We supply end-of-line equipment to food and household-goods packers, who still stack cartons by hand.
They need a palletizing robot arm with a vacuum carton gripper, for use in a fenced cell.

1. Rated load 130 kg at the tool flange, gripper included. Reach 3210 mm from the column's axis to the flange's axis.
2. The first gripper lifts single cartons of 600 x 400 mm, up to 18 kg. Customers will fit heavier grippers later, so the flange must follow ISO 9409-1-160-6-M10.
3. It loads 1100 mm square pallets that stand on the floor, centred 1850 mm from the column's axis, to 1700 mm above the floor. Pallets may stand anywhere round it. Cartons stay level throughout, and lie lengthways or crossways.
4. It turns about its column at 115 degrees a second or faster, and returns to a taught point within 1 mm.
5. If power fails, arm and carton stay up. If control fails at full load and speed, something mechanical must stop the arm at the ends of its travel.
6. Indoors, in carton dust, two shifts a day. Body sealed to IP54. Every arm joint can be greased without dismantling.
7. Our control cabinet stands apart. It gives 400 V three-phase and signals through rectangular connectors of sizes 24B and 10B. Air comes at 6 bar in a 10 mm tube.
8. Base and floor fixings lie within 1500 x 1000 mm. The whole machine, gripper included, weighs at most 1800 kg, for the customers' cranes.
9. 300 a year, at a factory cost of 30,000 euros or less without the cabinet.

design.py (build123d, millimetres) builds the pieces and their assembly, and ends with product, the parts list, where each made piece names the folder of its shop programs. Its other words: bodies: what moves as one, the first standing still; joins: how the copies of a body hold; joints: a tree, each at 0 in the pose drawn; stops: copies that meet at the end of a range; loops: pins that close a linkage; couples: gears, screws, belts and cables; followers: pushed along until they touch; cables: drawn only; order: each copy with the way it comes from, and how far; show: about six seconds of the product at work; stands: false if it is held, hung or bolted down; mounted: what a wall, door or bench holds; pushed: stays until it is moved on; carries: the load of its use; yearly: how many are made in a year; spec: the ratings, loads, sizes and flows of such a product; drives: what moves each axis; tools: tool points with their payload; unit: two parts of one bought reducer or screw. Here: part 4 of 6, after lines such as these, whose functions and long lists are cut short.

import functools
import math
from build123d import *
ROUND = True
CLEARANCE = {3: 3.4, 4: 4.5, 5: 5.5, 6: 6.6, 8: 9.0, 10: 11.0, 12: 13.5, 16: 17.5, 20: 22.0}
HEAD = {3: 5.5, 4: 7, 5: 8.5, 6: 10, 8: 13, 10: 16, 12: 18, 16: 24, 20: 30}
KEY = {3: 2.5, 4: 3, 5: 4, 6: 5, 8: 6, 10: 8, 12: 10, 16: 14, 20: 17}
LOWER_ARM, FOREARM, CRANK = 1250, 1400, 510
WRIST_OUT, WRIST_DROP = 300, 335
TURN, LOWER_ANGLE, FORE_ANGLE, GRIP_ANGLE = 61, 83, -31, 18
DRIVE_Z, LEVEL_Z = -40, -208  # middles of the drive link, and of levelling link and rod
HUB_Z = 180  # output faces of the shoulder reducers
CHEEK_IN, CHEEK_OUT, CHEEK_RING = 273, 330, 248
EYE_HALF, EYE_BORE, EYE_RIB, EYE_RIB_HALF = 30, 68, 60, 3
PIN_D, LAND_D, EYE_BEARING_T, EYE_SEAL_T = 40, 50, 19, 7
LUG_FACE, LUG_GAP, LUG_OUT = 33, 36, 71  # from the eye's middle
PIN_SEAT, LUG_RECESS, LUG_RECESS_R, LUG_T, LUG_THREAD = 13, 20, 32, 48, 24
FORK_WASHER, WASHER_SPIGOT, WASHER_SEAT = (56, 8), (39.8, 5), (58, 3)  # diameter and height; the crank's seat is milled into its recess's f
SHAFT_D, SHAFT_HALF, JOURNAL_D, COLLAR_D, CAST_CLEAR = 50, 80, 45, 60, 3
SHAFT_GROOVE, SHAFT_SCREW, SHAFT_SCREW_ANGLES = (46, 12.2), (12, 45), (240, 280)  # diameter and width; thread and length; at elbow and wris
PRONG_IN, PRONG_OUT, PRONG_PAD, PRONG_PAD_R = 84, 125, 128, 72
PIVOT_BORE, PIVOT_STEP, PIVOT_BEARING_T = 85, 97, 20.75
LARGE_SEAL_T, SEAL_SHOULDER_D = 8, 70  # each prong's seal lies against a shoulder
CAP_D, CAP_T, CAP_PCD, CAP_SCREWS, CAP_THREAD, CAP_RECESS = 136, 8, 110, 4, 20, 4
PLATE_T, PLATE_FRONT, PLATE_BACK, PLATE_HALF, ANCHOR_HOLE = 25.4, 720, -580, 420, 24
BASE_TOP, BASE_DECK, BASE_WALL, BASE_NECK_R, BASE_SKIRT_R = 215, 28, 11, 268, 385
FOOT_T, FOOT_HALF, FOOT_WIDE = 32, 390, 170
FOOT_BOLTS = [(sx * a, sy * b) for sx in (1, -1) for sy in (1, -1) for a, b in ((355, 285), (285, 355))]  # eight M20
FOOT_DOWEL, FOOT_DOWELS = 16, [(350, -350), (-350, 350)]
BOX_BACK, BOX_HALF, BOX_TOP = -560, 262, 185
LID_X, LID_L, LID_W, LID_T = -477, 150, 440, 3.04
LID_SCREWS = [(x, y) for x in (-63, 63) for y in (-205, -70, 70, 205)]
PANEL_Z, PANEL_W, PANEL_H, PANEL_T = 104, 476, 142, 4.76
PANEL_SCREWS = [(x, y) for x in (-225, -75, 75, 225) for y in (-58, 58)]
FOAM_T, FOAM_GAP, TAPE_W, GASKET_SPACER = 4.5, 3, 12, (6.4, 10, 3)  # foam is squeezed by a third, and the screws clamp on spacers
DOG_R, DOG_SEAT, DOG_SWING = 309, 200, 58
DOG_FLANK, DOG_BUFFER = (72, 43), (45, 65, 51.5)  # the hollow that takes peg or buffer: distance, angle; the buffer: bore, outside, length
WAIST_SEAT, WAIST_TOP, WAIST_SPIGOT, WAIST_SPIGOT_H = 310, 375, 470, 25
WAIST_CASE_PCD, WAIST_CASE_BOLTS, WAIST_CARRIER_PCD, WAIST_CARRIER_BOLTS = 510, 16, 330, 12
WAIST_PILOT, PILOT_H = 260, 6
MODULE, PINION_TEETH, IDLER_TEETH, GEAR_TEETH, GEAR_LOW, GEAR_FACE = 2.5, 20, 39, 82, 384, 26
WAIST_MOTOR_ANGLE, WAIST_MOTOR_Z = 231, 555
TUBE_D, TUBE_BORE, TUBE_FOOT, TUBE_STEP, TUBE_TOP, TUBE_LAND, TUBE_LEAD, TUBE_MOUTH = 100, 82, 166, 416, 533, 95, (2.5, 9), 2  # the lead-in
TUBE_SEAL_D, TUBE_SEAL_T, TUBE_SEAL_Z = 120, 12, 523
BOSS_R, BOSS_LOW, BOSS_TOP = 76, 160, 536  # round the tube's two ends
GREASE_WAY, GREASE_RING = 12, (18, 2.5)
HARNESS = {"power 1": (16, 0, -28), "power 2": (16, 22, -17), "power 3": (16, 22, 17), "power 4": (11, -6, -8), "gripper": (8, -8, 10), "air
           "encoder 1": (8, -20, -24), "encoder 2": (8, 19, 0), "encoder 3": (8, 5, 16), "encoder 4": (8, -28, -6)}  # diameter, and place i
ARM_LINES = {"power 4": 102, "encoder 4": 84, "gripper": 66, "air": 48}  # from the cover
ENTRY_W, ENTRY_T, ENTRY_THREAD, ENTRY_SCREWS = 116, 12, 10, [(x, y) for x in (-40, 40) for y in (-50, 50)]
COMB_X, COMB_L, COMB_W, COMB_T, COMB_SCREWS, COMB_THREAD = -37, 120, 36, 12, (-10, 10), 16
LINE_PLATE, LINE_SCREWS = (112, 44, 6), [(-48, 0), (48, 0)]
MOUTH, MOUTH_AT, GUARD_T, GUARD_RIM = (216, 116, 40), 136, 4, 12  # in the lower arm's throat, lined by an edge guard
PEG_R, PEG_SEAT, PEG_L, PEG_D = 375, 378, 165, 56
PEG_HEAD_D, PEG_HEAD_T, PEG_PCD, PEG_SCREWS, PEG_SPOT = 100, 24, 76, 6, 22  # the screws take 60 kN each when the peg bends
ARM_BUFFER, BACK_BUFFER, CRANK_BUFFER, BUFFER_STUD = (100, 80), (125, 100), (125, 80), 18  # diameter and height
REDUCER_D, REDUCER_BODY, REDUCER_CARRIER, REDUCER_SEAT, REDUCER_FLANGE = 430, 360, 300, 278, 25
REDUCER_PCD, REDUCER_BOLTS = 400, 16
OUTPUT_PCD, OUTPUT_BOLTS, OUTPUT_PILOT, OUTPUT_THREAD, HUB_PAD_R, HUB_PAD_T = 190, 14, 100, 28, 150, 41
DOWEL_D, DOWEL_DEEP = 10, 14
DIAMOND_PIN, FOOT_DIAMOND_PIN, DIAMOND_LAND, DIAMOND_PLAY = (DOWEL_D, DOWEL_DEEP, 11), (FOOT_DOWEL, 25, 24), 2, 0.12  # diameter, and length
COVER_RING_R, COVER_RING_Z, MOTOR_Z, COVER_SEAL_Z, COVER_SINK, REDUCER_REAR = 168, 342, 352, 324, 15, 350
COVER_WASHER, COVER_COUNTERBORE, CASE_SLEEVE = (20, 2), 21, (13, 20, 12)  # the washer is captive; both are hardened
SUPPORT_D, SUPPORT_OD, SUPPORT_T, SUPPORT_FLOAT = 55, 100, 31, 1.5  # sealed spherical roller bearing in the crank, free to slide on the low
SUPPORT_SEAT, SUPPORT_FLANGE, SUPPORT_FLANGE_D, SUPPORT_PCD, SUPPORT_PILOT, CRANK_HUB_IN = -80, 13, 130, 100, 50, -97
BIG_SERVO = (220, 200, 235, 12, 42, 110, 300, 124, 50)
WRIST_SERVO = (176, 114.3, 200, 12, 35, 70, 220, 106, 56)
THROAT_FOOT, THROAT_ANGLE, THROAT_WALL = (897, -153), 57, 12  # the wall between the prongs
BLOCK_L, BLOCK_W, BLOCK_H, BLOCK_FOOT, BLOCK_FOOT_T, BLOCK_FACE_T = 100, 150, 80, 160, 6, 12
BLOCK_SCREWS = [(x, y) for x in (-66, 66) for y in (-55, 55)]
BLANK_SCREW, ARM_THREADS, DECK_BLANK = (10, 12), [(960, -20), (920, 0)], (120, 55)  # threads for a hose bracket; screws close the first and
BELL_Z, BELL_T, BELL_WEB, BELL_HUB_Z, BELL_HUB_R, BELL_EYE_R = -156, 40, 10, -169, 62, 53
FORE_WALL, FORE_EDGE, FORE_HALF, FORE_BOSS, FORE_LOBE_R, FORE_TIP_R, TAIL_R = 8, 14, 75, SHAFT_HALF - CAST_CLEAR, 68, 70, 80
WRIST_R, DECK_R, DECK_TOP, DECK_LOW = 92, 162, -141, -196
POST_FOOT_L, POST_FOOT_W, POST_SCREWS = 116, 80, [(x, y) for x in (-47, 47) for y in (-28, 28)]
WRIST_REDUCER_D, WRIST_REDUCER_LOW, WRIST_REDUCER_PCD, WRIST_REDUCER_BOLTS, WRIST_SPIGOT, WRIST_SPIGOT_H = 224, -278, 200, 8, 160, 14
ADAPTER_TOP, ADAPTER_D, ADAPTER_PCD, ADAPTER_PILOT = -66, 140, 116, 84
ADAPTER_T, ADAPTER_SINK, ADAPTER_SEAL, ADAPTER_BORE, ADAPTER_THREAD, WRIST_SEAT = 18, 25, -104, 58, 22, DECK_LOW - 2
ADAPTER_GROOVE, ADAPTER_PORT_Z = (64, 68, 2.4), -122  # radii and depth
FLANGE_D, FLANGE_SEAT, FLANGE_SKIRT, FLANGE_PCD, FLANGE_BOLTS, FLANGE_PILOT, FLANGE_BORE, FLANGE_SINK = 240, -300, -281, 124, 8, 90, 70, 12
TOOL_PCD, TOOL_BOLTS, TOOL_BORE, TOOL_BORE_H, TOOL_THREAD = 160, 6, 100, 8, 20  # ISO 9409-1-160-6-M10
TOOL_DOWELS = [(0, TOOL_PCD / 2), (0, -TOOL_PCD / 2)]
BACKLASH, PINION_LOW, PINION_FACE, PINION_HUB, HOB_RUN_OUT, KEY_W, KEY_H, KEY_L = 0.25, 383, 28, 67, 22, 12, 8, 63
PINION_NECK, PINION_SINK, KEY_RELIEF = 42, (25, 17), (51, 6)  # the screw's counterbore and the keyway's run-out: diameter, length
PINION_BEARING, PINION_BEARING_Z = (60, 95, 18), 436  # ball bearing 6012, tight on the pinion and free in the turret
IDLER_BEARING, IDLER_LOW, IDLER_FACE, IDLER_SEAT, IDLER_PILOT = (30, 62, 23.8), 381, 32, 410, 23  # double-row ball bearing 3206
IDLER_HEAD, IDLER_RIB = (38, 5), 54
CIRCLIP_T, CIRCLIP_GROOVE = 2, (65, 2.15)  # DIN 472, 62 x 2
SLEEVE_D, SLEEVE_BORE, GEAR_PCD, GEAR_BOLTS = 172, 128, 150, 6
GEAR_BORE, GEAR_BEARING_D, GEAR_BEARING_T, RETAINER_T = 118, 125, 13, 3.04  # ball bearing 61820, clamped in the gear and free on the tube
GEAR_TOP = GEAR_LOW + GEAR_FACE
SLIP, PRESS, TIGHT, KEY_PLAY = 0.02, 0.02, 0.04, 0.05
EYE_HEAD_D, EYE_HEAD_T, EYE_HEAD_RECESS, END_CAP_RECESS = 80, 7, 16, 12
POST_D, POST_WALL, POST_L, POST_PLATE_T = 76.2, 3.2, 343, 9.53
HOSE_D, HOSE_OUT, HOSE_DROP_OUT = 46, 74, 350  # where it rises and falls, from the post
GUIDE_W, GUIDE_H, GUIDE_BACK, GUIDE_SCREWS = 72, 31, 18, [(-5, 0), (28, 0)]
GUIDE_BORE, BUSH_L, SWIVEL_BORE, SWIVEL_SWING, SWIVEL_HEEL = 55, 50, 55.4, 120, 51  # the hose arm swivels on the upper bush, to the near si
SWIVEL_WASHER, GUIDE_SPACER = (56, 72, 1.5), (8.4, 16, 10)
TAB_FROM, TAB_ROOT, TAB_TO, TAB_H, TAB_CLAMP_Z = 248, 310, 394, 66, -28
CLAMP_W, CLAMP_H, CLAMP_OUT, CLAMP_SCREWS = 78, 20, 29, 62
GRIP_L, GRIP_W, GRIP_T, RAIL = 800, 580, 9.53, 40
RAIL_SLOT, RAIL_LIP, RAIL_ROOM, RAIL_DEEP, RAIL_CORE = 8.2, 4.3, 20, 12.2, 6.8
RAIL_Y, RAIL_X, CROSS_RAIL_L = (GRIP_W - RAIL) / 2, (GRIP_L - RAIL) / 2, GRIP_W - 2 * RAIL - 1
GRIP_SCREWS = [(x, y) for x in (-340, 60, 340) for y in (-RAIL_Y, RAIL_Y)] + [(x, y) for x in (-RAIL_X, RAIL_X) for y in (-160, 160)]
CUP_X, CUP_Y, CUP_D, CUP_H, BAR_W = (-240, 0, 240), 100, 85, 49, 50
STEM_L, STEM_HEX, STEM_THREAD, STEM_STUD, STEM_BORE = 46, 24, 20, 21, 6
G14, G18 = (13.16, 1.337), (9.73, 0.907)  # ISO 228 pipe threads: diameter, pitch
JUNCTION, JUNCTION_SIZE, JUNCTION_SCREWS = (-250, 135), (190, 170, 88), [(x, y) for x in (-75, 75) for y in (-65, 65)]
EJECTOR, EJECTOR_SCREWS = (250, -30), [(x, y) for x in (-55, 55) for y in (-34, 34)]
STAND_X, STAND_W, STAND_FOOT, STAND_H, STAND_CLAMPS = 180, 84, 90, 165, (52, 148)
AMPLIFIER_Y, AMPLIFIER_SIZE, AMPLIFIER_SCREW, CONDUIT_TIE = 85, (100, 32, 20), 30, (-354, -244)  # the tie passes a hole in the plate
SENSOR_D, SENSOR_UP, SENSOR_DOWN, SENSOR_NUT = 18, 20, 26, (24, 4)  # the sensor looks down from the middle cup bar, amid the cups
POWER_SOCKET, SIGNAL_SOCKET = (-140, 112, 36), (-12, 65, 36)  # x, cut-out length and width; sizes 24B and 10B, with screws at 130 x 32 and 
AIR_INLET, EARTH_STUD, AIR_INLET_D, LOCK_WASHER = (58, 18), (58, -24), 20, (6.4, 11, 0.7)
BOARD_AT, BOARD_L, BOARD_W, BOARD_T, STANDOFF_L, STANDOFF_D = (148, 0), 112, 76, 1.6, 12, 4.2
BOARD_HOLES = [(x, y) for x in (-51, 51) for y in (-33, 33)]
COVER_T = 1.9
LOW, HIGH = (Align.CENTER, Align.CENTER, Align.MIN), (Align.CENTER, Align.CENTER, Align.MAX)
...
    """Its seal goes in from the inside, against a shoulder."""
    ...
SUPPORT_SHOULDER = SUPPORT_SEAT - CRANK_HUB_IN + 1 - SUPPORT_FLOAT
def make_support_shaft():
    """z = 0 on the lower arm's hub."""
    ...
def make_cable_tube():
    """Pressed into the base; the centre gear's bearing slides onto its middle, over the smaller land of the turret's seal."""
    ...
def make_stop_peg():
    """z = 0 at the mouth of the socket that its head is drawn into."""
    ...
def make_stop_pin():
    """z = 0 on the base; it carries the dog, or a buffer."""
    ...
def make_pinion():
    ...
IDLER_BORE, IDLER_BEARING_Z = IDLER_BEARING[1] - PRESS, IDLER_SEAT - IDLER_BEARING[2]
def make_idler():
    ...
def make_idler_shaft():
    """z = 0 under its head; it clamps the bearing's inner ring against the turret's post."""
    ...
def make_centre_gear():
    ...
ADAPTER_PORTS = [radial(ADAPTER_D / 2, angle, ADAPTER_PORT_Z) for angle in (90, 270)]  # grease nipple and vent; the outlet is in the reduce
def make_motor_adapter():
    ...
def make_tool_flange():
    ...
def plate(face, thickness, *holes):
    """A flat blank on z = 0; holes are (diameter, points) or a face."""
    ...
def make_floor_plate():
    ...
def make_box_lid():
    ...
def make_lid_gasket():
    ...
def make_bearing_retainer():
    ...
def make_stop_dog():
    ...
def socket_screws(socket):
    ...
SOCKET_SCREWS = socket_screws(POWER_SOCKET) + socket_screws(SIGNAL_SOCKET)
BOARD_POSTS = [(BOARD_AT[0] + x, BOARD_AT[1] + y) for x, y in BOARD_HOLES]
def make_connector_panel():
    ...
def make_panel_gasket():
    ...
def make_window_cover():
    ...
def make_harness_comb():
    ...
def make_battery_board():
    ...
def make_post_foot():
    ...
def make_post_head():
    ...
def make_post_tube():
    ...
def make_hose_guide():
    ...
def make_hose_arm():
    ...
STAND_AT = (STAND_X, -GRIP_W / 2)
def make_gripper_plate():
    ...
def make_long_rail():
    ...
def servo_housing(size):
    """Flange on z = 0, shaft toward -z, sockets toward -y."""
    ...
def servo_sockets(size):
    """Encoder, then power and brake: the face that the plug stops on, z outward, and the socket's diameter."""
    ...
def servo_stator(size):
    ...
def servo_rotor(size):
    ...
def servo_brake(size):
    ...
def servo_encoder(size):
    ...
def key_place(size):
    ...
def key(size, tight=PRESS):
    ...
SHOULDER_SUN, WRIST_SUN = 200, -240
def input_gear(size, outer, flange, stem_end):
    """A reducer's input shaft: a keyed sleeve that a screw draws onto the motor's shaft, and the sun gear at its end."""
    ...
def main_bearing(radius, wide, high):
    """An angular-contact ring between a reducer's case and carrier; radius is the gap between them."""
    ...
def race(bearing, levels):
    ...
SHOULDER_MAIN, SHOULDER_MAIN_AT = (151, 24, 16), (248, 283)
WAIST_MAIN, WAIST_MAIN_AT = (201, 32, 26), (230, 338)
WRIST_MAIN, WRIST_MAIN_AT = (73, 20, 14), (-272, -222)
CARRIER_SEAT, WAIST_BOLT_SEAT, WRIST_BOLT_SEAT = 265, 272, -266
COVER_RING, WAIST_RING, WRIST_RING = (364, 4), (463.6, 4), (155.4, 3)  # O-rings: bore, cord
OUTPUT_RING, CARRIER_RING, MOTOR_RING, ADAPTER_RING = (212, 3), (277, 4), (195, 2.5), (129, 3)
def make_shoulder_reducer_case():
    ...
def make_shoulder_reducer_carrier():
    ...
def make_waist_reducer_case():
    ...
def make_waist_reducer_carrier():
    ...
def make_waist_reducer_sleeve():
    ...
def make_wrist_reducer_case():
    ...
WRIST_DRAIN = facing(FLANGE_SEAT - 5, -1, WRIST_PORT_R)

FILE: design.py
def make_wrist_reducer_carrier():
    with BuildPart() as carrier:
        lathe([(0, FLANGE_SEAT - 5), (FLANGE_PILOT / 2 - 1, FLANGE_SEAT - 5), (FLANGE_PILOT / 2, FLANGE_SEAT - 4), (FLANGE_PILOT / 2, FLANGE_SEAT), (72, FLANGE_SEAT), (72, WRIST_SEAT), (19, WRIST_SEAT), (19, WRIST_SUN - 14), (0, WRIST_SUN - 14)])
        race(WRIST_MAIN, WRIST_MAIN_AT)
        with Locations(WRIST_DRAIN):
            grease_port(WRIST_SEAT - FLANGE_SEAT + 5)  # the way through the gearing
        with Locations(facing(FLANGE_SEAT, -1)), Locations(*ring(FLANGE_PCD, FLANGE_BOLTS, 180 / FLANGE_BOLTS)):
            tapped(10, 20)
        with Locations(facing(FLANGE_SEAT, -1, FLANGE_PCD / 2)):
            bore(DOWEL_D, 12, 0)
    return carrier.part


def taper_cup(outer, width, cup):
    """Back on z = 0."""
    with BuildPart() as ring_:
        lathe([(outer / 2 - 0.29 * width, 0), (outer / 2 - 1, 0), (outer / 2, 1), (outer / 2, cup), (outer / 2 - 0.29 * width + 0.25 * cup, cup)])
    return ring_.part


def taper_cone(inner, outer, width, rollers):
    """Cone with its rollers; its back is z = width, its nose z = width - 19."""
    way = lambda z: outer / 2 - 0.29 * width + 0.25 * z - 0.05
    low, high, thick = width - 16.5, width - 3.6, 0.33 * width
    with BuildPart() as cone:
        lathe([(inner / 2, width - 19), (way(low) - thick + 0.8, width - 19), (way(low) - thick + 0.8, low), (way(high) - thick + 0.4, high), (way(high) - 0.6 * thick, high), (way(high) - 0.6 * thick, width), (inner / 2 + 1, width), (inner / 2, width - 1)])
        with PolarLocations(0, rollers), Locations(Pos(way(low) - thick / 2, 0, low + 0.8) * Rot(0, 14, 0)):
            Cylinder(0.48 * thick, high - low - 1, align=LOW)
    return cone.part


def ball_ring(inner, outer, width, outside, rows=1):
    """One ring of a sealed bearing on z = 0; the outer carries the seals and the rows of balls or barrel rollers."""
    middle, deep = (inner + outer) / 4, (outer - inner) / 2
    tracks = [Pos(0, 0, width * (k + 0.5) / rows) for k in range(rows)]
    with BuildPart() as ring_:
        if outside:
            lathe([(middle - 0.2 * deep + 0.05, 0.6), (middle + 0.25 * deep, 0.6), (middle + 0.25 * deep, 0), (outer / 2 - 1, 0), (outer / 2, 1), (outer / 2, width - 1), (outer / 2 - 1, width), (middle + 0.25 * deep, width), (middle + 0.25 * deep, width - 0.6),
                   (middle - 0.2 * deep + 0.05, width - 0.6)])
            add([track * Solid.make_torus(middle, 0.3 * deep) for track in tracks])
        else:
            lathe([(inner / 2 + 1, 0), (middle - 0.2 * deep, 0), (middle - 0.2 * deep, width), (inner / 2 + 1, width), (inner / 2, width - 1), (inner / 2, 1)])
            cut([track * Solid.make_torus(middle, 0.3 * deep + 0.05) for track in tracks])
    return ring_.part


def make_circlip():
    outer, lug, wide, hole, gap = CIRCLIP_GROOVE[0] / 2, 7.3, 5.5, 2.5, 8.1
    with BuildPart() as clip:
        with BuildSketch():
            Circle(outer)
            with Locations((0, -0.2 * wide)):
                Circle(outer - 0.8 * wide, mode=Mode.SUBTRACT)
            with Locations((0, -outer)):
                Rectangle(gap + 4 * hole, 2 * lug + 1.5)
                Rectangle(gap, 3 * lug, mode=Mode.SUBTRACT)
            Circle(outer, mode=Mode.INTERSECT)
            with Locations(*[(way * (gap / 2 + hole), lug - hole - outer + 0.8) for way in (-1, 1)]):
                Circle(hole / 2, mode=Mode.SUBTRACT)
        extrude(amount=CIRCLIP_T)
    return clip.part


def lip_seal(shaft, outer, width):
    """Air side on z = 0."""
    r = shaft / 2
    with BuildPart() as seal:
        lathe([(r + 1, 0), (outer / 2, 0), (outer / 2, width - 0.7), (outer / 2 - 0.5, width), (outer / 2 - 2, width), (outer / 2 - 2, 2), (r + 3, 2), (r + 3, width - 1), (r + 1.2, width - 1), (r, width - 2.2), (r, width - 2.8), (r + 1, 2)])
    return seal.part


def o_ring(bore_, cord):
    with BuildPart() as ring_:
        Torus((bore_ + cord) / 2, cord / 2)
    return ring_.part


def socket_in(d, top, depth):
    with BuildSketch(Plane.XY.offset(top), mode=Mode.PRIVATE) as hexagon:
        RegularPolygon(d / 2, 6, major_radius=False)
    extrude(hexagon.sketch, -depth, mode=Mode.SUBTRACT)


def shank(d, length):
    return [(0, -length), (d / 2 - 0.6, -length), (d / 2, 0.6 - length)]


def cap_screw(d, length):
    with BuildPart() as screw:
        lathe([*shank(d, length), (d / 2, 0), (HEAD[d] / 2, 0), (HEAD[d] / 2, 0.9 * d), (HEAD[d] / 2 - 0.1 * d, d), (0, d)])
        socket_in(KEY[d], d, 0.55 * d)
    return screw.part


def set_screw(d, length):
    with BuildPart() as screw:
        lathe([*shank(d, length), (d / 2, 0), (0, 0)])
        socket_in(d / 2, 0, 0.7 * d)
    return screw.part


def make_cover_bolt():
    """M12 x 60; z = 0 under its washer."""
    across, thick = COVER_WASHER
    with BuildPart() as bolt:
        add(Pos(0, 0, thick) * cap_screw(12, 60))
        Cylinder(across / 2, thick, align=LOW)
    return bolt.part


def sunk_screw(d, length):
    with BuildPart() as screw:
        lathe([*shank(d, length), (d / 2, -0.62 * d), (1.12 * d, 0), (0, 0)])
        socket_in(KEY[d] * 0.78, 0, 0.42 * d)
    return screw.part


def button_screw(d, length):
    with BuildPart() as screw:
        lathe([*shank(d, length), (d / 2, 0), (0.875 * d, 0), (0.875 * d, 0.08 * d), (0.68 * d, 0.36 * d), (0.4 * d, 0.55 * d), (0, 0.55 * d)])
        socket_in(4, 0.55 * d, 0.35 * d)
    return screw.part


def hexagon(across, low, high):
    with BuildSketch(Plane.XY.offset(low), mode=Mode.PRIVATE) as flats:
        RegularPolygon(across / 2, 6, major_radius=False)
    extrude(flats.sketch, high - low)


def nut(d, across, high):
    with BuildPart() as nut_:
        hexagon(across, 0, high)
        Cylinder(d / 2, high, align=LOW, mode=Mode.SUBTRACT)
    return nut_.part


def washer(inner, outer, thick):
    return plate(Face(Wire.make_circle(outer / 2)), thick, (inner, [(0, 0)]))


def dowel(d, length):
    with BuildPart() as pin:
        Cylinder(d / 2, length, align=LOW)
        chamfer(pin.edges().filter_by(GeomType.CIRCLE), d / 10)
    return pin.part


def diamond_pin(d, shank, head):
    """The round shank lies below z = 0; the head is relieved at 60 degrees to two lands, which look along y."""
    seat, r, lead = (d + PRESS) / 2, (d - DIAMOND_PLAY) / 2, d / 10
    land = math.sqrt(r ** 2 - (DIAMOND_LAND / 2) ** 2)
    wide = DIAMOND_LAND / 2 + land * math.tan(math.radians(30))
    long = wide / math.tan(math.radians(30))
    with BuildPart() as pin:
        lathe([(0, -shank), (seat - lead, -shank), (seat, lead - shank), (seat, 0), (r, 0), (r, head - 2 * lead), (r - lead, head), (0, head)])
        with BuildSketch():
            Circle(d)
            Polygon((wide, 0), (0, long), (-wide, 0), (0, -long), align=None, mode=Mode.SUBTRACT)
        extrude(amount=head, mode=Mode.SUBTRACT)
    return pin.part


def make_grease_nipple():
    with BuildPart() as nipple:
        lathe([(0, -5.5), (5, -5.5), (5, 0), (2.4, 4), (2.4, 6), (3.3, 7.5), (3.3, 9), (1.8, 10.5), (0, 10.5)])
        hexagon(11, 0, 3.5)
    return nipple.part


def make_relief_valve():
    with BuildPart() as valve:
        lathe([*shank(10, 6), (5, 0), (3.5, 4), (3.5, 5.5), (0, 5.5)])
        hexagon(11, 0, 4)
    return valve.part


def make_breather():
    with BuildPart() as vent:
        lathe([*shank(10, 8), (5, 0), (5, 8), (8, 8), (8, 14), (6, 16), (0, 16)])
        hexagon(14, 0, 5)
        with Locations((0, 0, 6.5)):
            Cylinder(2, 16, align=HIGH, mode=Mode.SUBTRACT)
            Cylinder(1, 12, rotation=(0, 90, 0), mode=Mode.SUBTRACT)
    return vent.part


def make_drain_plug():
    with BuildPart() as plug_:
        lathe([*shank(10, 8), (5, 0), (0, 0)])
        socket_in(5, 0, 4)
    return plug_.part


def make_entry_plate():
    return plate(oblong(ENTRY_W - 16, ENTRY_W, 10), ENTRY_T, (CLEARANCE[5], ENTRY_SCREWS), *((d, [(x, y)]) for d, x, y in HARNESS.values()))


def make_line_plate():
    return plate(oblong(*LINE_PLATE), ENTRY_T, (CLEARANCE[5], LINE_SCREWS), *((HARNESS[name][0], [(FORE_HALF - rise, 0)]) for name, rise in ARM_LINES.items()))


def make_edge_guard():
    """z = 0 on the throat's wall; it reaches through the mouth."""
    grown = lambda by: oblong(MOUTH[0] + 2 * by, MOUTH[1] + 2 * by, MOUTH[2] + by)
    with BuildPart() as guard:
        add(tapered(grown(GUARD_RIM), 0, GUARD_T, 0))
        add(tapered(grown(0), 0, -THROAT_WALL - GUARD_T, 0))
        extrude(grown(-GUARD_T), 2 * THROAT_WALL, both=True, mode=Mode.SUBTRACT)
        fillet([edge for k in (0, -1) for edge in guard.faces().sort_by(Axis.Z)[k].inner_wires()[0].edges()], GUARD_T - 0.5)
    return guard.part


def tape(rim, between):
    """Foam under a rim of the base, from foot to foot."""
    with BuildPart() as strip:
        with BuildSketch():
            add(rim)
            add(inset(rim, TAPE_W), mode=Mode.SUBTRACT)
            add(between, mode=Mode.INTERSECT)
        extrude(amount=FOAM_T, dir=(0, 0, -1))
    return strip.part


def make_skirt_tape():
    return tape(Face(Wire.make_circle(BASE_SKIRT_R + 4)), oblong(FOOT_HALF, 2 * (FOOT_HALF - FOOT_WIDE), 0, FOOT_HALF))


def make_box_tape():
    return tape(oblong(-2 * BOX_BACK, 2 * BOX_HALF, 20), oblong(FOOT_HALF, 2 * FOOT_HALF, 0, -1.5 * FOOT_HALF))


def make_guide_bush():
    """The flange stands on z = 0."""
    outer = GUIDE_BORE / 2 + TIGHT
    with BuildPart() as bush:
        lathe([(25, 2 - BUSH_L), (outer - 0.5, 2 - BUSH_L), (outer, 3 - BUSH_L), (outer, 0), (31.5, 0), (31.5, 2), (26, 2), (25, 1)])
    return bush.part


def make_eye_bolt():
    with BuildPart() as bolt:
        lathe([*shank(24, 36), (12, 0), (24.8, 0), (24.8, 8), (14, 18), (0, 18)])
        with Locations((0, 0, 45)):
            Torus(35, 10, rotation=(0, 90, 0))
    return bolt.part


def buffer(d, high):
    with BuildPart() as rubber:
        add(turned([*shank(12, BUFFER_STUD), (6, 0), (d / 2, 0), (d / 2 - 1, high, 5), (0, high)]))
    return rubber.part


def make_dog_buffer():
    """Slit on the side that the dog doesn't meet."""
    with BuildPart() as sleeve_:
        add(washer(*DOG_BUFFER))
        Box(DOG_BUFFER[1], 1, DOG_BUFFER[2], align=(Align.MAX, Align.CENTER, Align.MIN), mode=Mode.SUBTRACT)
    return sleeve_.part


def make_block_buffer():
    """Polyurethane between a steel foot and a steel face."""
    with BuildPart() as block:
        add(plate(oblong(BLOCK_FOOT, BLOCK_W, 8), BLOCK_FOOT_T, (CLEARANCE[8], BLOCK_SCREWS)))
        add(tapered(oblong(BLOCK_L + 2, BLOCK_W, 8), BLOCK_FOOT_T, BLOCK_H - BLOCK_FACE_T, 0))
        add(tapered(oblong(BLOCK_L, BLOCK_W - 2, 7), BLOCK_H - BLOCK_FACE_T, BLOCK_H, 0, 3))
    return block.part


def plug(socket, elbow, outlet):
    """Over a socket on z = 0; an elbow's cable leaves along +x."""
    r = socket / 2 + 2
    with BuildPart() as plug_:
        lathe([(0, 0), (r + 5, 0), (r + 5, 20), (r, 22), (r, 26), (0, 26)])
        if elbow:
            add(Solid.revolve(Pos(0, 0, 26) * Face(Wire.make_circle(r)), 90, Axis((r + 2, 0, 26), (0, 1, 0))))
        along = plug_mouth(socket, elbow, 0)
        add(along * turned([(0, 0), (r, 0), (r, 0.55 * outlet), (r + 2, 0.55 * outlet), (r + 2, 0.75 * outlet), (0.7 * r, 0.8 * outlet), (0.6 * r, outlet), (0, outlet)]))
        Cylinder(socket / 2, 14, align=LOW, mode=Mode.SUBTRACT)
    return plug_.part


def plug_mouth(socket, elbow, outlet):
    return Pos(socket / 2 + 4 + outlet, 0, 30 + socket / 2) * Rot(0, 90, 0) if elbow else Pos(0, 0, 26 + outlet)


POWER_PLUG, ANGLED_PLUG, STRAIGHT_PLUG = (40, True, 50), (24, True, 34), (24, False, 150)


def panel_socket(socket):
    """A keyed rectangular connector's bulkhead housing with its insert and lever, about its own middle."""
    _, length, width = socket
    with BuildPart() as housing:
        extrude(oblong(length + 28, width + 8, 5), 5, dir=(0, 0, 1))
        extrude(oblong(length + 6, width + 6, 5), 29, dir=(0, 0, 1))
        extrude(oblong(length - 4, width - 3, 2), 22, dir=(0, 0, -1))
        extrude(Pos(0, 0, 14) * outline([(x * (length / 2 - 2), y * (width / 2 - 1), r) for x, y, r in ((-1, -1, 2), (1, -1, 9), (1, 1, 2), (-1, 1, 2))]), 20, dir=(0, 0, 1), mode=Mode.SUBTRACT)
        with Locations((0, width / 2 + 5, 22)):
            Box(length - 16, 6, 22)
        with Locations(facing(5, 1, -socket[0])), Locations(*socket_screws(socket)):
            bore(CLEARANCE[4], 5, 0)
    return housing.part


def make_air_inlet():
    with BuildPart() as union:
        lathe([(0, -26), (AIR_INLET_D / 2, -26), (AIR_INLET_D / 2, 0), (9, 8), (9, 24), (0, 24)])
        hexagon(24, 0, 8)
        Cylinder(5.05, 60, mode=Mode.SUBTRACT)
    return union.part


def make_standoff():
    return washer(3, STANDOFF_D, STANDOFF_L)


def make_slot_nut():
    """The rail's face is z = 0."""
    with BuildPart() as nut_:
        with BuildSketch(Plane.YZ):
            Polygon((-3.9, -1), (-3.9, -RAIL_LIP), (-7, -RAIL_LIP), (-7, -7.5), (-4.6, -10.8), (4.6, -10.8), (7, -7.5), (7, -RAIL_LIP), (3.9, -RAIL_LIP), (3.9, -1), align=None)
        extrude(amount=11, both=True)
        Cylinder(4, 12, align=HIGH, mode=Mode.SUBTRACT)
    return nut_.part


def make_rail_cap():
    with BuildPart() as cap:
        extrude(oblong(RAIL, RAIL, 3), 4, dir=(0, 0, 1))
        barbs = [corner for z in (-10, -7, -4) for corner in ((RAIL_CORE / 2 - 0.3, z), (RAIL_CORE / 2 + 0.25, z + 2.5), (RAIL_CORE / 2 - 0.3, z + 2.5))]
        lathe([(0, -10), *barbs, (RAIL_CORE / 2 - 0.3, 0), (0, 0)])
    return cap.part


def make_cup_fitting():
    with BuildPart() as fitting:
        hexagon(17, -6, 0)
        lathe([(0, -15), (6, -15), (6, 0), (G14[0] / 2, 0), (G14[0] / 2, 8.7), (G14[0] / 2 - 0.8, 9.5), (0, 9.5)])
        Cylinder(STEM_BORE / 2, 40, mode=Mode.SUBTRACT)
    return fitting.part


def make_bellows_cup():
    outside = [(9.2, -6), (9.2, -12), (39.1, -27), (39.1, -29), (27, -38), (CUP_D / 2, -CUP_H)]
    with BuildPart() as cup:
        lathe([*outside, *[(r - 3.2, z) for r, z in outside[::-1]]])
    return cup.part


ELBOW_PORT = (22, 0, 13)


def make_tube_elbow():
    with BuildPart() as elbow:
        hexagon(14, 0, 5)
        lathe([(0, -6), (G18[0] / 2, -6), (G18[0] / 2, 0), (6.5, 5), (6.5, 19), (0, 19)])
        with Locations(Pos(0, 0, ELBOW_PORT[2]) * Rot(0, 90, 0)):
            Cylinder(6, ELBOW_PORT[0], align=LOW)
            Cylinder(3.05, ELBOW_PORT[0], align=LOW, mode=Mode.SUBTRACT)
        with Locations((0, 0, -6)):
            Cylinder(2.5, 19, align=LOW, mode=Mode.SUBTRACT)
    return elbow.part

def make_hose_clamp():
    """Its back is y = 0; the conduit runs along z."""
    with BuildPart() as clamp:
        extrude(outline([(-CLAMP_W / 2, 0, 2), (-CLAMP_W / 2, -44, 3), (0, -CLAMP_OUT, 31, ROUND), (CLAMP_W / 2, -44, 3), (CLAMP_W / 2, 0, 2)]), CLAMP_H / 2, both=True)
        with Locations((CLAMP_W / 2 + 10, -CLAMP_OUT)):
            Box(24, 12, CLAMP_H)
        with Locations((0, -CLAMP_OUT)):
            Cylinder(HOSE_D / 2 + 0.2, CLAMP_H, mode=Mode.SUBTRACT)
        with Locations(Pos(0, -60, 0) * Rot(90, 0, 0)), Locations(*[(way * CLAMP_SCREWS / 2, 0) for way in (-1, 1)]):
            bore(11, 22, 0)
            bore(CLEARANCE[6], 60, 0)
    return clamp.part


BOX_GLAND = Pos(-JUNCTION_SIZE[0] / 2, 20, 40) * Rot(0, -90, 0)
BOX_OUTLETS = [(JUNCTION_SIZE[0] / 2, y, 30) for y in (20, 48, -8)]


def make_junction_box():
    length, width, high = JUNCTION_SIZE
    with BuildPart() as box:
        add(tapered(oblong(length, width, 18), 0, high, 0, 10))
        add(slab(oblong(length + 5, width + 5, 20), high - 28, high - 20, draft=0))
        add(BOX_GLAND * Solid.make_cylinder(HOSE_D / 2 + 7, 30, Plane.XY.offset(-2)))
        cut(tapered(oblong(length - 8, width - 8, 14), 15, high - 4, 0, 7))
        cut(BOX_GLAND * Solid.make_cylinder(HOSE_D / 2 + 1, 40, Plane.XY.offset(-8)))
        with Locations((10, -50, 15)):
            Box(90, 30, 34, align=LOW)  # terminal strip
        with Locations(*[Pos(p) * Rot(0, 90, 0) for p in BOX_OUTLETS]):
            Cylinder(9, 24)
            Cylinder(5.5, 26, mode=Mode.SUBTRACT)
        with Locations(facing(0, -1)), Locations(*[(x, -y) for x, y in JUNCTION_SCREWS]):
            bore(6, 13, 0)
    return box.part


def make_sensor_amplifier():
    """z = 0 on the rail, about its screw."""
    length, width, high = AMPLIFIER_SIZE
    with BuildPart() as amplifier:
        add(tapered(oblong(length, width, 4, -AMPLIFIER_SCREW), 0, high, 0, 2))
        with Locations(facing(high)):
            bore(HEAD[8] + 2, high - GRIP_T, 0)
            bore(CLEARANCE[8], high, 0)
    return amplifier.part


def make_carton_sensor():
    """An M18 x 1 barrel; z = 0 under the cup bar."""
    with BuildPart() as sensor:
        lathe([*shank(SENSOR_D, SENSOR_DOWN), (SENSOR_D / 2, SENSOR_UP - 0.6), (SENSOR_D / 2 - 0.6, SENSOR_UP), (0, SENSOR_UP)])
        with Locations(facing(-SENSOR_DOWN, -1)):
            bore(SENSOR_D - 5, 1)  # lens
    return sensor.part


EJECTOR_PORTS = [(x, y) for x in (-24, 0, 24) for y in (-11, 11)]
EJECTOR_AIR, EJECTOR_PLUG = (-35, -60, 24), (-50, 31, 98)


def make_ejector():
    with BuildPart() as unit:
        add(tapered(oblong(130, 86, 6), 0, 48, 0, 3))
        for y in (-20, 20):  # vacuum and blow-off valves
            add(tapered(oblong(96, 32, 3, 12, y), 48, 112, 0, 3))
        add(tapered(oblong(30, 30, 3, EJECTOR_PLUG[0], EJECTOR_PLUG[1] - 15), 48, 116, 0, 3))  # vacuum switch
        with Locations(Pos(60, 0, 24) * Rot(0, 90, 0)):
            Cylinder(17, 60, align=LOW)  # silencer
        with Locations(Pos(EJECTOR_AIR) * Rot(-90, 0, 0)):
            Cylinder(9, 20, align=LOW)
            Cylinder(5.05, 16, align=LOW, mode=Mode.SUBTRACT)
        with Locations(facing(0, -1)):
            with Locations(*EJECTOR_PORTS):
                bore(6.1, 16, 0)
            with Locations(*EJECTOR_SCREWS):
                bore(6, 14, 0)
    return unit.part



FLIP = Rot(180, 0, 0)
BASE = Rot(0, 0, -TURN)
PANEL_FACE = BASE * PANEL * Pos(0, 0, FOAM_GAP + PANEL_T)
LID = BASE * Pos(LID_X, 0, BOX_TOP)
EARTH_STUDS = [(PANEL_FACE * Pos(EARTH_STUD), PANEL_T), (BASE * BASE_EARTH, EARTH_WALL)]  # with the wall that each passes
ENTRIES = [BASE * BULKHEAD * Pos(0, 0, -ENTRY_T), Pos(0, 0, BOSS_TOP)]
BOARD = PANEL_FACE * Pos(*BOARD_AT, -STANDOFF_L) * Rot(0, 180, 0)
LOWER, CRANKED, BELL, FORE, HAND = side(SHOULDER, LOWER_ANGLE), side(SHOULDER, CRANK_ANGLE), side(ELBOW), side(ELBOW, FORE_ANGLE), side(WRIST)
CRANK_PIN, TAIL_PIN = SHOULDER + polar(CRANK, CRANK_ANGLE), ELBOW + polar(CRANK, CRANK_ANGLE)
AXIS_4 = HAND * DECK
TOOL = AXIS_4 * Rot(0, 0, GRIP_ANGLE)
GRIPPER = TOOL * Pos(0, 0, -WRIST_DROP)
CARRIERS = [LOWER, CRANKED * FLIP]
SUPPORT = LOWER * facing(SUPPORT_SEAT, -1)
SUPPORT_BEARING = SUPPORT * Pos(0, 0, SUPPORT_SHOULDER + SUPPORT_FLOAT)
GEAR_BEARING = Pos(0, 0, GEAR_TOP - GEAR_BEARING_T)

# Each eye's z points to the lug that holds its pin: drive link twice, levelling link twice, rod twice, bell crank hub.
EYES = [side(CRANK_PIN, 0, DRIVE_Z), side(TAIL_PIN, 0, DRIVE_Z), side(SHOULDER + REAR, 0, LEVEL_Z) * FLIP, side(ELBOW + REAR, 0, LEVEL_Z), side(ELBOW + FRONT, 0, LEVEL_Z), side(WRIST + FRONT, 0, LEVEL_Z), side(ELBOW, 0, BELL_HUB_Z)]
EYE_BEARINGS = [eye * facing(way * EYE_RIB_HALF, way) for eye in EYES for way in (1, -1)]
# Prongs, z outward: elbow near and far, wrist near and far.
PRONGS = [pivot * facing(0, way) for pivot in (side(ELBOW, LOWER_ANGLE), HAND) for way in (1, -1)]
SERVOS = [WAIST_MOTOR_SEAT * Rot(0, 0, 90), *(cheek * Pos(0, 0, MOTOR_Z) for cheek in CHEEKS)]
WRIST_MOTOR = AXIS_4 * Pos(0, 0, ADAPTER_TOP)
ROTORS = [WAIST_MOTOR_SEAT * Rot(0, 0, 180 / PINION_TEETH), *SERVOS[1:]]
GEAR = Rot(0, 0, WAIST_MOTOR_ANGLE)
PINION, IDLER = ROTORS[0] * Pos(0, 0, -WAIST_MOTOR_Z), Pos(IDLER_AT) * GEAR
MOTORS = [*((servo, BIG_SERVO) for servo in SERVOS), (WRIST_MOTOR, WRIST_SERVO)]
POWER_PLUGS = [motor * servo_sockets(size)[1][0] * Rot(0, 0, turn) for (motor, size), turn in zip(MOTORS, (-20, 55, 125, -90))]
ENCODER_PLUGS = [motor * servo_sockets(size)[0][0] * Rot(0, 0, turn) for (motor, size), turn in zip(MOTORS, (0, 0, 0, 180))]
POST = HAND * POST_PLACE
POST_TOP = POST * Pos(0, 0, POST_L + 2 * POST_PLATE_T)
SWIVEL = POST_TOP * Pos(0, 0, 2 * GUIDE_H)
HOSE_ARM = SWIVEL * Pos(0, 0, SWIVEL_WASHER[2])
GUIDE_TOP = SWIVEL * Pos(0, 0, GUIDE_SPACER[2] + GUIDE_H)
HOSE_STAND = GRIPPER * Pos(STAND_AT) * Rot(0, 0, 180)
CLAMPS = [HOSE_ARM * Pos(HOSE_DROP_OUT, CLAMP_OUT, TAB_CLAMP_Z), *(GRIPPER * Pos(*STAND_AT, z) for z in STAND_CLAMPS)]
RAIL_Z, BAR_Z = -GRIP_T - RAIL / 2, -2 * GRIP_T - RAIL
CUPS = [GRIPPER * Pos(x, y, BAR_Z) for x in CUP_X for y in (-CUP_Y, CUP_Y)]
ELBOWS = [cup * Pos(0, 0, STEM_STUD) * Rot(0, 0, 180 * (k > 3)) for k, cup in enumerate(CUPS)]
AMPLIFIER, SENSOR = GRIPPER * facing(-GRIP_T - RAIL, -1, -RAIL_X, AMPLIFIER_Y + AMPLIFIER_SCREW) * Rot(0, 0, -90), GRIPPER * Pos(0, 0, BAR_Z)
SLOTS = [GRIPPER * Pos(x, y, -GRIP_T) * Rot(0, 0, 90 * (abs(x) == RAIL_X)) for x, y in GRIP_SCREWS] + [GRIPPER * facing(-GRIP_T - RAIL, -1, x, y) for x in CUP_X for y in (-RAIL_Y, RAIL_Y)] + [AMPLIFIER]
COVERS = [LOWER * ARM_COVER, *(FORE * cover for cover in FORE_COVERS)]
DRIVE_LINK, LEVEL_LINK, ROD = side(CRANK_PIN, LOWER_ANGLE, DRIVE_Z), side(SHOULDER + REAR, LOWER_ANGLE, LEVEL_Z), side(ELBOW + FRONT, FORE_ANGLE, LEVEL_Z)
LINE_PLATES = [FORE * seat for seat in NOSE_SEATS]
# Nipples: four on the reducers, seven on the eyes, four on the prongs, one on the crank.
PIVOT_PORTS = [(DRIVE_LINK, DRIVE_PORTS), (LEVEL_LINK, LEVEL_PORTS), (ROD, ROD_PORTS), (BELL, BELL_PORTS), (LOWER, ELBOW_PORTS), (HAND, WRIST_PORTS), (CRANKED, SUPPORT_PORTS)]
NIPPLES = [BASE * BASE_NIPPLE, *(cheek * Pos(*COVER_PORTS[0], COVER_RING_Z) for cheek in CHEEKS), AXIS_4 * ADAPTER_PORTS[0], *(link * port for link, (ports, _) in PIVOT_PORTS for port in ports)]
RELIEFS = [PRONGS[0] * Pos(0, 0, PRONG_PAD + ELBOW_CAP_TOP), *(prong * Pos(0, 0, PRONG_PAD + CAP_T) for prong in PRONGS[2:])]
DRAINS = [WAIST_DRAIN, *(cheek * Pos(*COVER_PORTS[1], COVER_RING_Z) for cheek in CHEEKS), AXIS_4 * ADAPTER_PORTS[1], WAIST_LEVEL, *(carrier * Pos(0, 0, HUB_Z) * HUB_DRAIN for carrier in CARRIERS), TOOL * WRIST_DRAIN]
DIAMOND_PINS = [BASE * Pos(WAIST_CARRIER_PCD / 2, 0, BASE_TOP), facing(WAIST_SEAT, -1, WAIST_CASE_PCD / 2), *(carrier * Pos(OUTPUT_PCD / 2, 0, HUB_Z) for carrier in CARRIERS),
                GRIPPER * facing(0, -1, *TOOL_DOWELS[1]) * Rot(0, 0, 90), TOOL * Pos(FLANGE_PCD / 2, 0, FLANGE_SEAT), *(cheek * Pos(REDUCER_PCD / 2, 0, REDUCER_SEAT) for cheek in CHEEKS)]
CRANK_BUFFERS, BLANKS = [STOP_SEATS[3], LOWER * OPENING_STOP], [LOWER * arm_threads()[0], HAND * WRIST_BLANK]


def spread(piece, places, points=((0, 0),)):
    """Copies of a piece at each point of each place."""
    return [place * Pos(point) * piece for place in places for point in points]


if __name__ == "__main__":
    eye_seal = lip_seal(LAND_D, EYE_BORE, EYE_SEAL_T)
    assembly = Compound(children=[
        BASE * make_floor_plate(),  # Floor plate-1
        BASE * make_base(),  # Base-1
        *spread(cap_screw(20, 50), [BASE * Pos(0, 0, PLATE_T + FOOT_T - 2)], FOOT_BOLTS),  # Foot bolt
        BASE * Pos(*FOOT_DOWELS[0], 5) * dowel(FOOT_DOWEL, 50),  # Foot dowel-1
        BASE * Pos(*FOOT_DOWELS[1], PLATE_T) * Rot(0, 0, -45) * diamond_pin(*FOOT_DIAMOND_PIN),  # Foot diamond pin-1
        *spread(make_skirt_tape(), [BASE * Pos(0, 0, PLATE_T + FOAM_GAP) * Rot(0, 0, angle) for angle in (-90, 0, 90)]),  # Skirt tape
        BASE * Pos(0, 0, PLATE_T + FOAM_GAP) * make_box_tape(),  # Box tape-1
        *spread(make_stop_pin(), [BASE * pin for pin in DOG_PINS]),  # Stop pin
        BASE * DOG * Rot(0, 0, DOG_SWING) * make_stop_dog(),  # Stop dog-1
        *spread(make_dog_buffer(), [BASE * pin for pin in DOG_PINS[1:]]),  # Dog buffer
        LID * make_lid_gasket(),  # Lid gasket-1
        LID * Pos(0, 0, FOAM_GAP) * make_box_lid(),  # Box lid-1
        *spread(washer(*GASKET_SPACER), [place * Pos(point) for place, points in ((BASE * PANEL, PANEL_SCREWS), (LID, LID_SCREWS)) for point in points]),  # Gasket spacer
        BASE * PANEL * make_panel_gasket(),  # Panel gasket-1
        PANEL_FACE * Pos(0, 0, -PANEL_T) * make_connector_panel(),  # Connector panel-1
        *spread(cap_screw(6, 16), [PANEL_FACE], PANEL_SCREWS),  # Panel screw
        PANEL_FACE * Pos(POWER_SOCKET[0], 0) * panel_socket(POWER_SOCKET),  # Power socket-1
        PANEL_FACE * Pos(SIGNAL_SOCKET[0], 0) * panel_socket(SIGNAL_SOCKET),  # Signal socket-1
        *spread(cap_screw(4, 10), [PANEL_FACE * Pos(0, 0, 5)], SOCKET_SCREWS),  # Socket screw
        PANEL_FACE * Pos(AIR_INLET) * make_air_inlet(),  # Air inlet-1
        PANEL_FACE * facing(-PANEL_T, -1, *AIR_INLET) * nut(AIR_INLET_D, 30, 10),  # Air inlet nut-1
        *spread(cap_screw(6, 20), [stud for stud, _ in EARTH_STUDS]),  # Earth screw
        *spread(washer(*LOCK_WASHER), [stud * facing(-wall, -1) for stud, wall in EARTH_STUDS]),  # Earth washer
        *spread(nut(6, 10, 5.2), [stud * facing(-wall - LOCK_WASHER[2], -1) for stud, wall in EARTH_STUDS]),  # Earth nut
        *spread(make_standoff(), [PANEL_FACE * Rot(0, 180, 0)], [(-x, y) for x, y in BOARD_POSTS]),  # Standoff
        BOARD * make_battery_board(),  # Battery board-1
        *spread(cap_screw(3, 8), [BOARD * Pos(0, 0, BOARD_T)], BOARD_HOLES),  # Board screw
        Location() * make_cable_tube(),  # Cable tube-1
        *spread(make_entry_plate(), ENTRIES),  # Entry plate
        *spread(cap_screw(5, 20), [ENTRIES[0] * FLIP, ENTRIES[1] * Pos(0, 0, ENTRY_T)], ENTRY_SCREWS),  # Entry screw
        BASE * make_waist_reducer_carrier(),  # Waist reducer carrier-1
        Location() * make_waist_reducer_case(),  # Waist reducer case-1
        GEAR * make_waist_reducer_sleeve(),  # Waist reducer input-1
        *spread(main_bearing(*WAIST_MAIN), [Pos(0, 0, z) for z in WAIST_MAIN_AT]),  # Waist main bearing
        Pos(0, 0, 322) * o_ring(*WAIST_RING),  # Waist O-ring-1
        Pos(0, 0, BASE_TOP + 1.6) * o_ring(*CARRIER_RING),  # Carrier O-ring-1
        BASE * Pos(*flat(INLET), BASE_TOP + 1) * o_ring(*GREASE_RING),  # Inlet O-ring-1
        WAIST_MOTOR_SEAT * Pos(0, 0, 1 - PILOT_H) * o_ring(*MOTOR_RING),  # Motor O-ring-1
        *spread(cap_screw(16, 50), [BASE * facing(BASE_TOP - BASE_DECK + 2, -1)], ring(WAIST_CARRIER_PCD, WAIST_CARRIER_BOLTS, 15)),  # Waist carrier bolt
        *spread(cap_screw(12, 60), [facing(WAIST_BOLT_SEAT, -1)], ring(WAIST_CASE_PCD, WAIST_CASE_BOLTS, 180 / WAIST_CASE_BOLTS)),  # Waist case bolt
        GRIPPER * Pos(*TOOL_DOWELS[0], -10) * dowel(DOWEL_D, 24),  # Dowel-1
        *spread(diamond_pin(*DIAMOND_PIN), DIAMOND_PINS),  # Diamond pin
        GEAR * make_centre_gear(),  # Centre gear-1
        GEAR * Pos(0, 0, GEAR_TOP) * make_bearing_retainer(),  # Bearing retainer-1
        *spread(cap_screw(8, 45), [GEAR * Pos(0, 0, GEAR_TOP + RETAINER_T)], ring(GEAR_PCD, GEAR_BOLTS)),  # Gear screw
        GEAR_BEARING * ball_ring(TUBE_D, GEAR_BEARING_D, GEAR_BEARING_T, True),  # Gear bearing outer-1
        GEAR_BEARING * ball_ring(TUBE_D, GEAR_BEARING_D, GEAR_BEARING_T, False),  # Gear bearing inner-1
        IDLER * make_idler(),  # Idler-1
        IDLER * Pos(0, 0, IDLER_BEARING_Z) * ball_ring(*IDLER_BEARING, True, 2),  # Idler bearing outer-1
        IDLER * Pos(0, 0, IDLER_BEARING_Z) * ball_ring(*IDLER_BEARING, False, 2),  # Idler bearing inner-1
        IDLER * Pos(0, 0, IDLER_BEARING_Z - CIRCLIP_GROOVE[1]) * make_circlip(),  # Circlip-1
        IDLER * Pos(0, 0, IDLER_BEARING_Z) * make_idler_shaft(),  # Idler shaft-1
        IDLER * facing(IDLER_BEARING_Z - IDLER_HEAD[1] + 0.2, -1) * sunk_screw(10, 70),  # Idler screw-1
        Location() * make_turret(),  # Turret-1
        facing(TUBE_SEAL_Z, -1) * lip_seal(TUBE_LAND, TUBE_SEAL_D, TUBE_SEAL_T),  # Tube seal-1
        Pos(PEG_R, 0, PEG_SEAT) * make_stop_peg(),  # Stop peg-1
        *spread(cap_screw(12, 45), [PEG_SCREW_SEAT], ring(PEG_PCD, PEG_SCREWS)),  # Peg screw
        *spread(make_eye_bolt(), EYE_BOLT_SEATS),  # Lifting eye
        *spread(buffer(*ARM_BUFFER), STOP_SEATS[:2]),  # Arm buffer
        STOP_SEATS[2] * buffer(*BACK_BUFFER),  # Back buffer-1
        *spread(buffer(*CRANK_BUFFER), CRANK_BUFFERS),  # Crank buffer
        *spread(make_grease_nipple(), NIPPLES),  # Grease nipple
        *spread(make_relief_valve(), RELIEFS),  # Relief valve
        *spread(make_drain_plug(), DRAINS),  # Drain plug
        WAIST_VENT * make_breather(),  # Breather-1
        *spread(cap_screw(BLANK_SCREW[0], 10), BLANKS),  # Blanking screw
        *spread(servo_housing(BIG_SERVO), SERVOS),  # Servo housing
        *spread(servo_stator(BIG_SERVO), SERVOS),  # Servo stator
        *spread(servo_rotor(BIG_SERVO), ROTORS),  # Servo rotor
        *spread(servo_brake(BIG_SERVO), SERVOS),  # Servo brake
        *spread(servo_encoder(BIG_SERVO), SERVOS),  # Servo encoder
        *spread(key(BIG_SERVO), [rotor * key_place(BIG_SERVO) for rotor in ROTORS]),  # Servo key
        *spread(cap_screw(12, 40), [servo * Pos(0, 0, 18) for servo in SERVOS], ring(BIG_SERVO[2], 4, 45)),  # Servo bolt
        *spread(plug(*POWER_PLUG), POWER_PLUGS),  # Power plug
        *spread(plug(*ANGLED_PLUG), ENCODER_PLUGS[::3]),  # Angled encoder plug
        *spread(plug(*STRAIGHT_PLUG), ENCODER_PLUGS[1:3]),  # Straight encoder plug
        PINION * make_pinion(),  # Pinion-1
        PINION * Pos(0, 0, PINION_BEARING_Z) * ball_ring(*PINION_BEARING, True),  # Pinion bearing outer-1
        PINION * Pos(0, 0, PINION_BEARING_Z) * ball_ring(*PINION_BEARING, False),  # Pinion bearing inner-1
        PINION * facing(PINION_LOW + PINION_SINK[1], -1) * cap_screw(16, 70),  # Pinion screw-1
        *spread(make_shoulder_reducer_case(), CHEEKS),  # Shoulder reducer case
        *spread(make_shoulder_reducer_carrier(), CARRIERS),  # Shoulder reducer carrier
        *spread(input_gear(BIG_SERVO, COLLAR_D, MOTOR_Z, SHOULDER_SUN), CHEEKS),  # Shoulder reducer input
        *spread(cap_screw(16, 70), [cheek * facing(SHOULDER_SUN, -1) for cheek in CHEEKS]),  # Input screw
        *spread(main_bearing(*SHOULDER_MAIN), [cheek * Pos(0, 0, z) for cheek in CHEEKS for z in SHOULDER_MAIN_AT]),  # Shoulder main bearing
        *spread(o_ring(*COVER_RING), [cheek * Pos(0, 0, COVER_LOW - 1.6) for cheek in CHEEKS]),  # Cover O-ring
        *spread(o_ring(*OUTPUT_RING), [carrier * Pos(0, 0, HUB_Z + 0.4 * OUTPUT_RING[1]) for carrier in CARRIERS]),  # Output O-ring
        *spread(cap_screw(16, 110), [carrier * Pos(0, 0, CARRIER_SEAT) for carrier in CARRIERS], OUTPUT_HOLES),  # Output bolt
        *spread(make_shoulder_cover(), CHEEKS),  # Shoulder cover
        *spread(make_cover_bolt(), [cheek * Pos(0, 0, CHEEK_OUT - COVER_SINK) for cheek in CHEEKS], SLEEVED_BOLTS + CASE_BOLTS[::4]),  # Cover bolt
        *spread(washer(*CASE_SLEEVE), [cheek * Pos(0, 0, COVER_LOW) for cheek in CHEEKS], SLEEVED_BOLTS),  # Case sleeve
        *spread(lip_seal(COLLAR_D, PIVOT_BORE, LARGE_SEAL_T), [*(prong * Pos(0, 0, PIVOT_STEP - LARGE_SEAL_T) for prong in PRONGS), *(cheek * facing(COVER_SEAL_Z + LARGE_SEAL_T, -1) for cheek in CHEEKS)]),  # Large seal
        LOWER * make_lower_arm(),  # Lower arm-1

        LOWER * BLOCK_SEAT * make_block_buffer(),  # Block buffer-1
        *spread(cap_screw(8, 20), [LOWER * BLOCK_SEAT * Pos(0, 0, BLOCK_FOOT_T)], BLOCK_SCREWS),  # Block screw
        LOWER * THROAT * make_edge_guard(),  # Edge guard-1
        SUPPORT * make_support_shaft(),  # Support shaft-1
        *spread(sunk_screw(10, 30), [SUPPORT * Pos(0, 0, SUPPORT_FLANGE - 0.2)], ring(SUPPORT_PCD, 6)),  # Support screw
        SUPPORT_BEARING * ball_ring(SUPPORT_D, SUPPORT_OD, SUPPORT_T, True, 2),  # Support bearing outer-1
        SUPPORT_BEARING * ball_ring(SUPPORT_D, SUPPORT_OD, SUPPORT_T, False, 2),  # Support bearing inner-1
        CRANKED * make_crank(),  # Crank-1
        DRIVE_LINK * make_drive_link(),  # Drive link-1
        LEVEL_LINK * make_levelling_link(),  # Levelling link-1
        BELL * make_bell_crank(),  # Bell crank-1
        ROD * make_rod(),  # Rod-1
        *spread(taper_cup(EYE_BORE, EYE_BEARING_T, 14.5), EYE_BEARINGS),  # Eye cup
        *spread(taper_cone(PIN_D, EYE_BORE, EYE_BEARING_T, 20), EYE_BEARINGS),  # Eye cone
        *spread(eye_seal, [*(eye * facing(way * (EYE_HALF - EYE_SEAL_T), way) for eye in EYES for way in (1, -1)), PRONGS[1] * facing(PRONG_PAD + CAP_SEAL_Z - EYE_SEAL_T)]),  # Small seal
        AXIS_4 * facing(ADAPTER_SEAL + EYE_SEAL_T, -1) * lip_seal(LAND_D, EYE_BORE, EYE_SEAL_T),  # Wrist input seal-1
        *spread(make_cone_spacer(), [eye * Pos(0, 0, -EYE_RIB_HALF) for eye in EYES]),  # Cone spacer
        *spread(make_seal_sleeve(), [eye * Pos(0, 0, CONE_BACK) for eye in EYES[:1] + EYES[2:6]]),  # Seal sleeve
        EYES[1] * Pos(0, 0, CONE_BACK) * make_tail_bush(),  # Tail bush-1
        *spread(make_fork_pin(), EYES[:2]),  # Fork pin
        *spread(make_fork_washer(), [eye * Pos(0, 0, LUG_OUT - LUG_RECESS) for eye in EYES[:2]]),  # Fork washer
        *spread(cap_screw(16, 40), [eye * Pos(0, 0, LUG_OUT - LUG_RECESS + FORK_WASHER[1]) for eye in EYES[:2]]),  # Fork screw
        *spread(make_eye_pin(), EYES[2:6]),  # Eye pin
        *spread(cap_screw(12, 90), [eye * facing(EYE_HEAD_RECESS - LUG_FACE - EYE_HEAD_T, -1) for eye in EYES[2:6]]),  # Eye screw
        EYES[6] * Pos(0, 0, CONE_BACK) * make_long_sleeve(),  # Long sleeve-1
        EYES[6] * make_shaft_end_cap(),  # Shaft end cap-1
        EYES[6] * facing(END_CAP_RECESS - LUG_FACE - EYE_HEAD_T, -1) * cap_screw(12, 35),  # Shaft end screw-1
        FORE * make_forearm(),  # Forearm-1
        *spread(make_line_plate(), LINE_PLATES),  # Line plate
        *spread(cap_screw(5, 20), [seat * Pos(0, 0, ENTRY_T) for seat in LINE_PLATES], LINE_SCREWS),  # Line screw
        *spread(make_window_cover(), COVERS),  # Window cover
        *spread(button_screw(6, 10), [cover * Pos(0, 0, COVER_T) for cover in COVERS], WINDOW_SCREWS),  # Window screw
        *spread(make_harness_comb(), [cover * Pos(COMB_X - COMB_T / 2, 0) * Rot(0, 90, 0) for cover in COVERS]),  # Harness comb
        *spread(button_screw(6, 16), [cover * Pos(COMB_X, y, COVER_T) for cover in COVERS for y in COMB_SCREWS]),  # Comb screw
        *spread(button_screw(6, 16), [LID * Pos(0, 0, FOAM_GAP + LID_T)], LID_SCREWS),  # Lid screw
        FORE * make_elbow_shaft(),  # Elbow shaft-1
        FORE * Pos(FOREARM, 0) * make_wrist_shaft(),  # Wrist shaft-1
        *spread(make_shaft_collar(), [prong * Pos(0, 0, SHAFT_HALF) for prong in PRONGS]),  # Shaft collar
        *spread(set_screw(*SHAFT_SCREW), [FORE * way * Pos(0, 0, SHAFT_SCREW[1] - SHAFT_SCREW_DEEP) for way in SHAFT_SCREW_WAYS]),  # Shaft screw
        *spread(taper_cup(PIVOT_BORE, PIVOT_BEARING_T, 16), [prong * facing(CUP_BACK, -1) for prong in PRONGS]),  # Pivot cup
        *spread(taper_cone(JOURNAL_D, PIVOT_BORE, PIVOT_BEARING_T, 19), [prong * facing(CUP_BACK, -1) for prong in PRONGS]),  # Pivot cone
        PRONGS[0] * Pos(0, 0, PRONG_PAD) * make_elbow_cap(),  # Elbow cap-1
        PRONGS[1] * Pos(0, 0, PRONG_PAD) * make_seal_cap(),  # Seal cap-1
        *spread(make_wrist_cap(), [prong * Pos(0, 0, PRONG_PAD) for prong in PRONGS[2:]]),  # Wrist cap
        *spread(sunk_screw(8, 25), [prong * Pos(0, 0, PRONG_PAD + CAP_T - 0.2) for prong in PRONGS], ring(CAP_PCD, CAP_SCREWS, 45)),  # Cap screw
        HAND * make_wrist_body(),  # Wrist body-1
        AXIS_4 * make_motor_adapter(),  # Motor adapter-1
        AXIS_4 * Pos(0, 0, DECK_TOP + ADAPTER_GROOVE[2] / 2) * o_ring(*ADAPTER_RING),  # Adapter O-ring-1
        *spread(cap_screw(8, 50), [AXIS_4 * facing(WRIST_SEAT + ADAPTER_SINK, -1)], ring(ADAPTER_PCD, 4, 45)),  # Adapter screw
        WRIST_MOTOR * servo_housing(WRIST_SERVO),  # Wrist servo housing-1
        WRIST_MOTOR * servo_stator(WRIST_SERVO),  # Wrist servo stator-1
        WRIST_MOTOR * servo_rotor(WRIST_SERVO),  # Wrist servo rotor-1
        WRIST_MOTOR * servo_brake(WRIST_SERVO),  # Wrist servo brake-1
        WRIST_MOTOR * servo_encoder(WRIST_SERVO),  # Wrist servo encoder-1
        WRIST_MOTOR * key_place(WRIST_SERVO) * key(WRIST_SERVO),  # Wrist servo key-1
        *spread(cap_screw(12, 35), [WRIST_MOTOR * Pos(0, 0, 18)], ring(WRIST_SERVO[2], 4, 45)),  # Wrist servo bolt
        AXIS_4 * make_wrist_reducer_case(),  # Wrist reducer case-1
        TOOL * make_wrist_reducer_carrier(),  # Wrist reducer carrier-1
        AXIS_4 * input_gear(WRIST_SERVO, LAND_D, ADAPTER_TOP, WRIST_SUN),  # Wrist reducer input-1
        AXIS_4 * facing(WRIST_SUN, -1) * cap_screw(12, 120),  # Wrist input screw-1
        *spread(main_bearing(*WRIST_MAIN), [AXIS_4 * Pos(0, 0, z) for z in WRIST_MAIN_AT]),  # Wrist main bearing
        AXIS_4 * Pos(0, 0, WRIST_SEAT + WRIST_SPIGOT_H - 7) * o_ring(*WRIST_RING),  # Wrist O-ring-1
        *spread(cap_screw(10, 90), [AXIS_4 * facing(WRIST_BOLT_SEAT, -1)], ring(WRIST_REDUCER_PCD, WRIST_REDUCER_BOLTS, 180 / WRIST_REDUCER_BOLTS)),  # Wrist case bolt
        TOOL * make_tool_flange(),  # Tool flange-1
        *spread(cap_screw(10, 40), [GRIPPER * facing(FLANGE_SINK, -1)], ring(FLANGE_PCD, FLANGE_BOLTS, 180 / FLANGE_BOLTS)),  # Flange screw
        POST * make_post_foot(),  # Post foot-1
        POST * Pos(0, 0, POST_PLATE_T) * make_post_tube(),  # Post tube-1
        POST_TOP * Pos(0, 0, -POST_PLATE_T) * make_post_head(),  # Post head-1
        *spread(cap_screw(8, 25), [POST * Pos(0, 0, POST_PLATE_T)], POST_SCREWS),  # Post screw
        *spread(make_hose_guide(), [POST_TOP, POST_TOP * Pos(0, 0, GUIDE_H), GUIDE_TOP * Pos(0, 0, -GUIDE_H)]),  # Hose guide
        *spread(washer(*GUIDE_SPACER), [SWIVEL], GUIDE_SCREWS),  # Guide spacer
        *spread(washer(*SWIVEL_WASHER), [SWIVEL, SWIVEL * Pos(0, 0, GUIDE_SPACER[2] - SWIVEL_WASHER[2])], [(HOSE_OUT, 0)]),  # Swivel washer
        *spread(make_guide_bush(), [POST_TOP * facing(0, -1, HOSE_OUT), GUIDE_TOP * Pos(HOSE_OUT, 0)]),  # Guide bush
        HOSE_ARM * make_hose_arm(),  # Hose arm-1
        *spread(cap_screw(8, 120), [GUIDE_TOP], GUIDE_SCREWS),  # Guide screw
        *spread(make_hose_clamp(), CLAMPS),  # Hose clamp
        *spread(cap_screw(6, 45), [clamp * Pos(0, -38, 0) * Rot(90, 0, 0) for clamp in CLAMPS], [(way * CLAMP_SCREWS / 2, 0) for way in (-1, 1)]),  # Clamp screw
        GRIPPER * Pos(0, 0, -GRIP_T) * make_gripper_plate(),  # Gripper plate-1
        *spread(cap_screw(10, 25), [GRIPPER * facing(-GRIP_T, -1)], ring(TOOL_PCD, TOOL_BOLTS)),  # Tool screw
        *spread(make_long_rail(), [GRIPPER * Pos(0, y, RAIL_Z) for y in (-RAIL_Y, RAIL_Y)]),  # Long rail
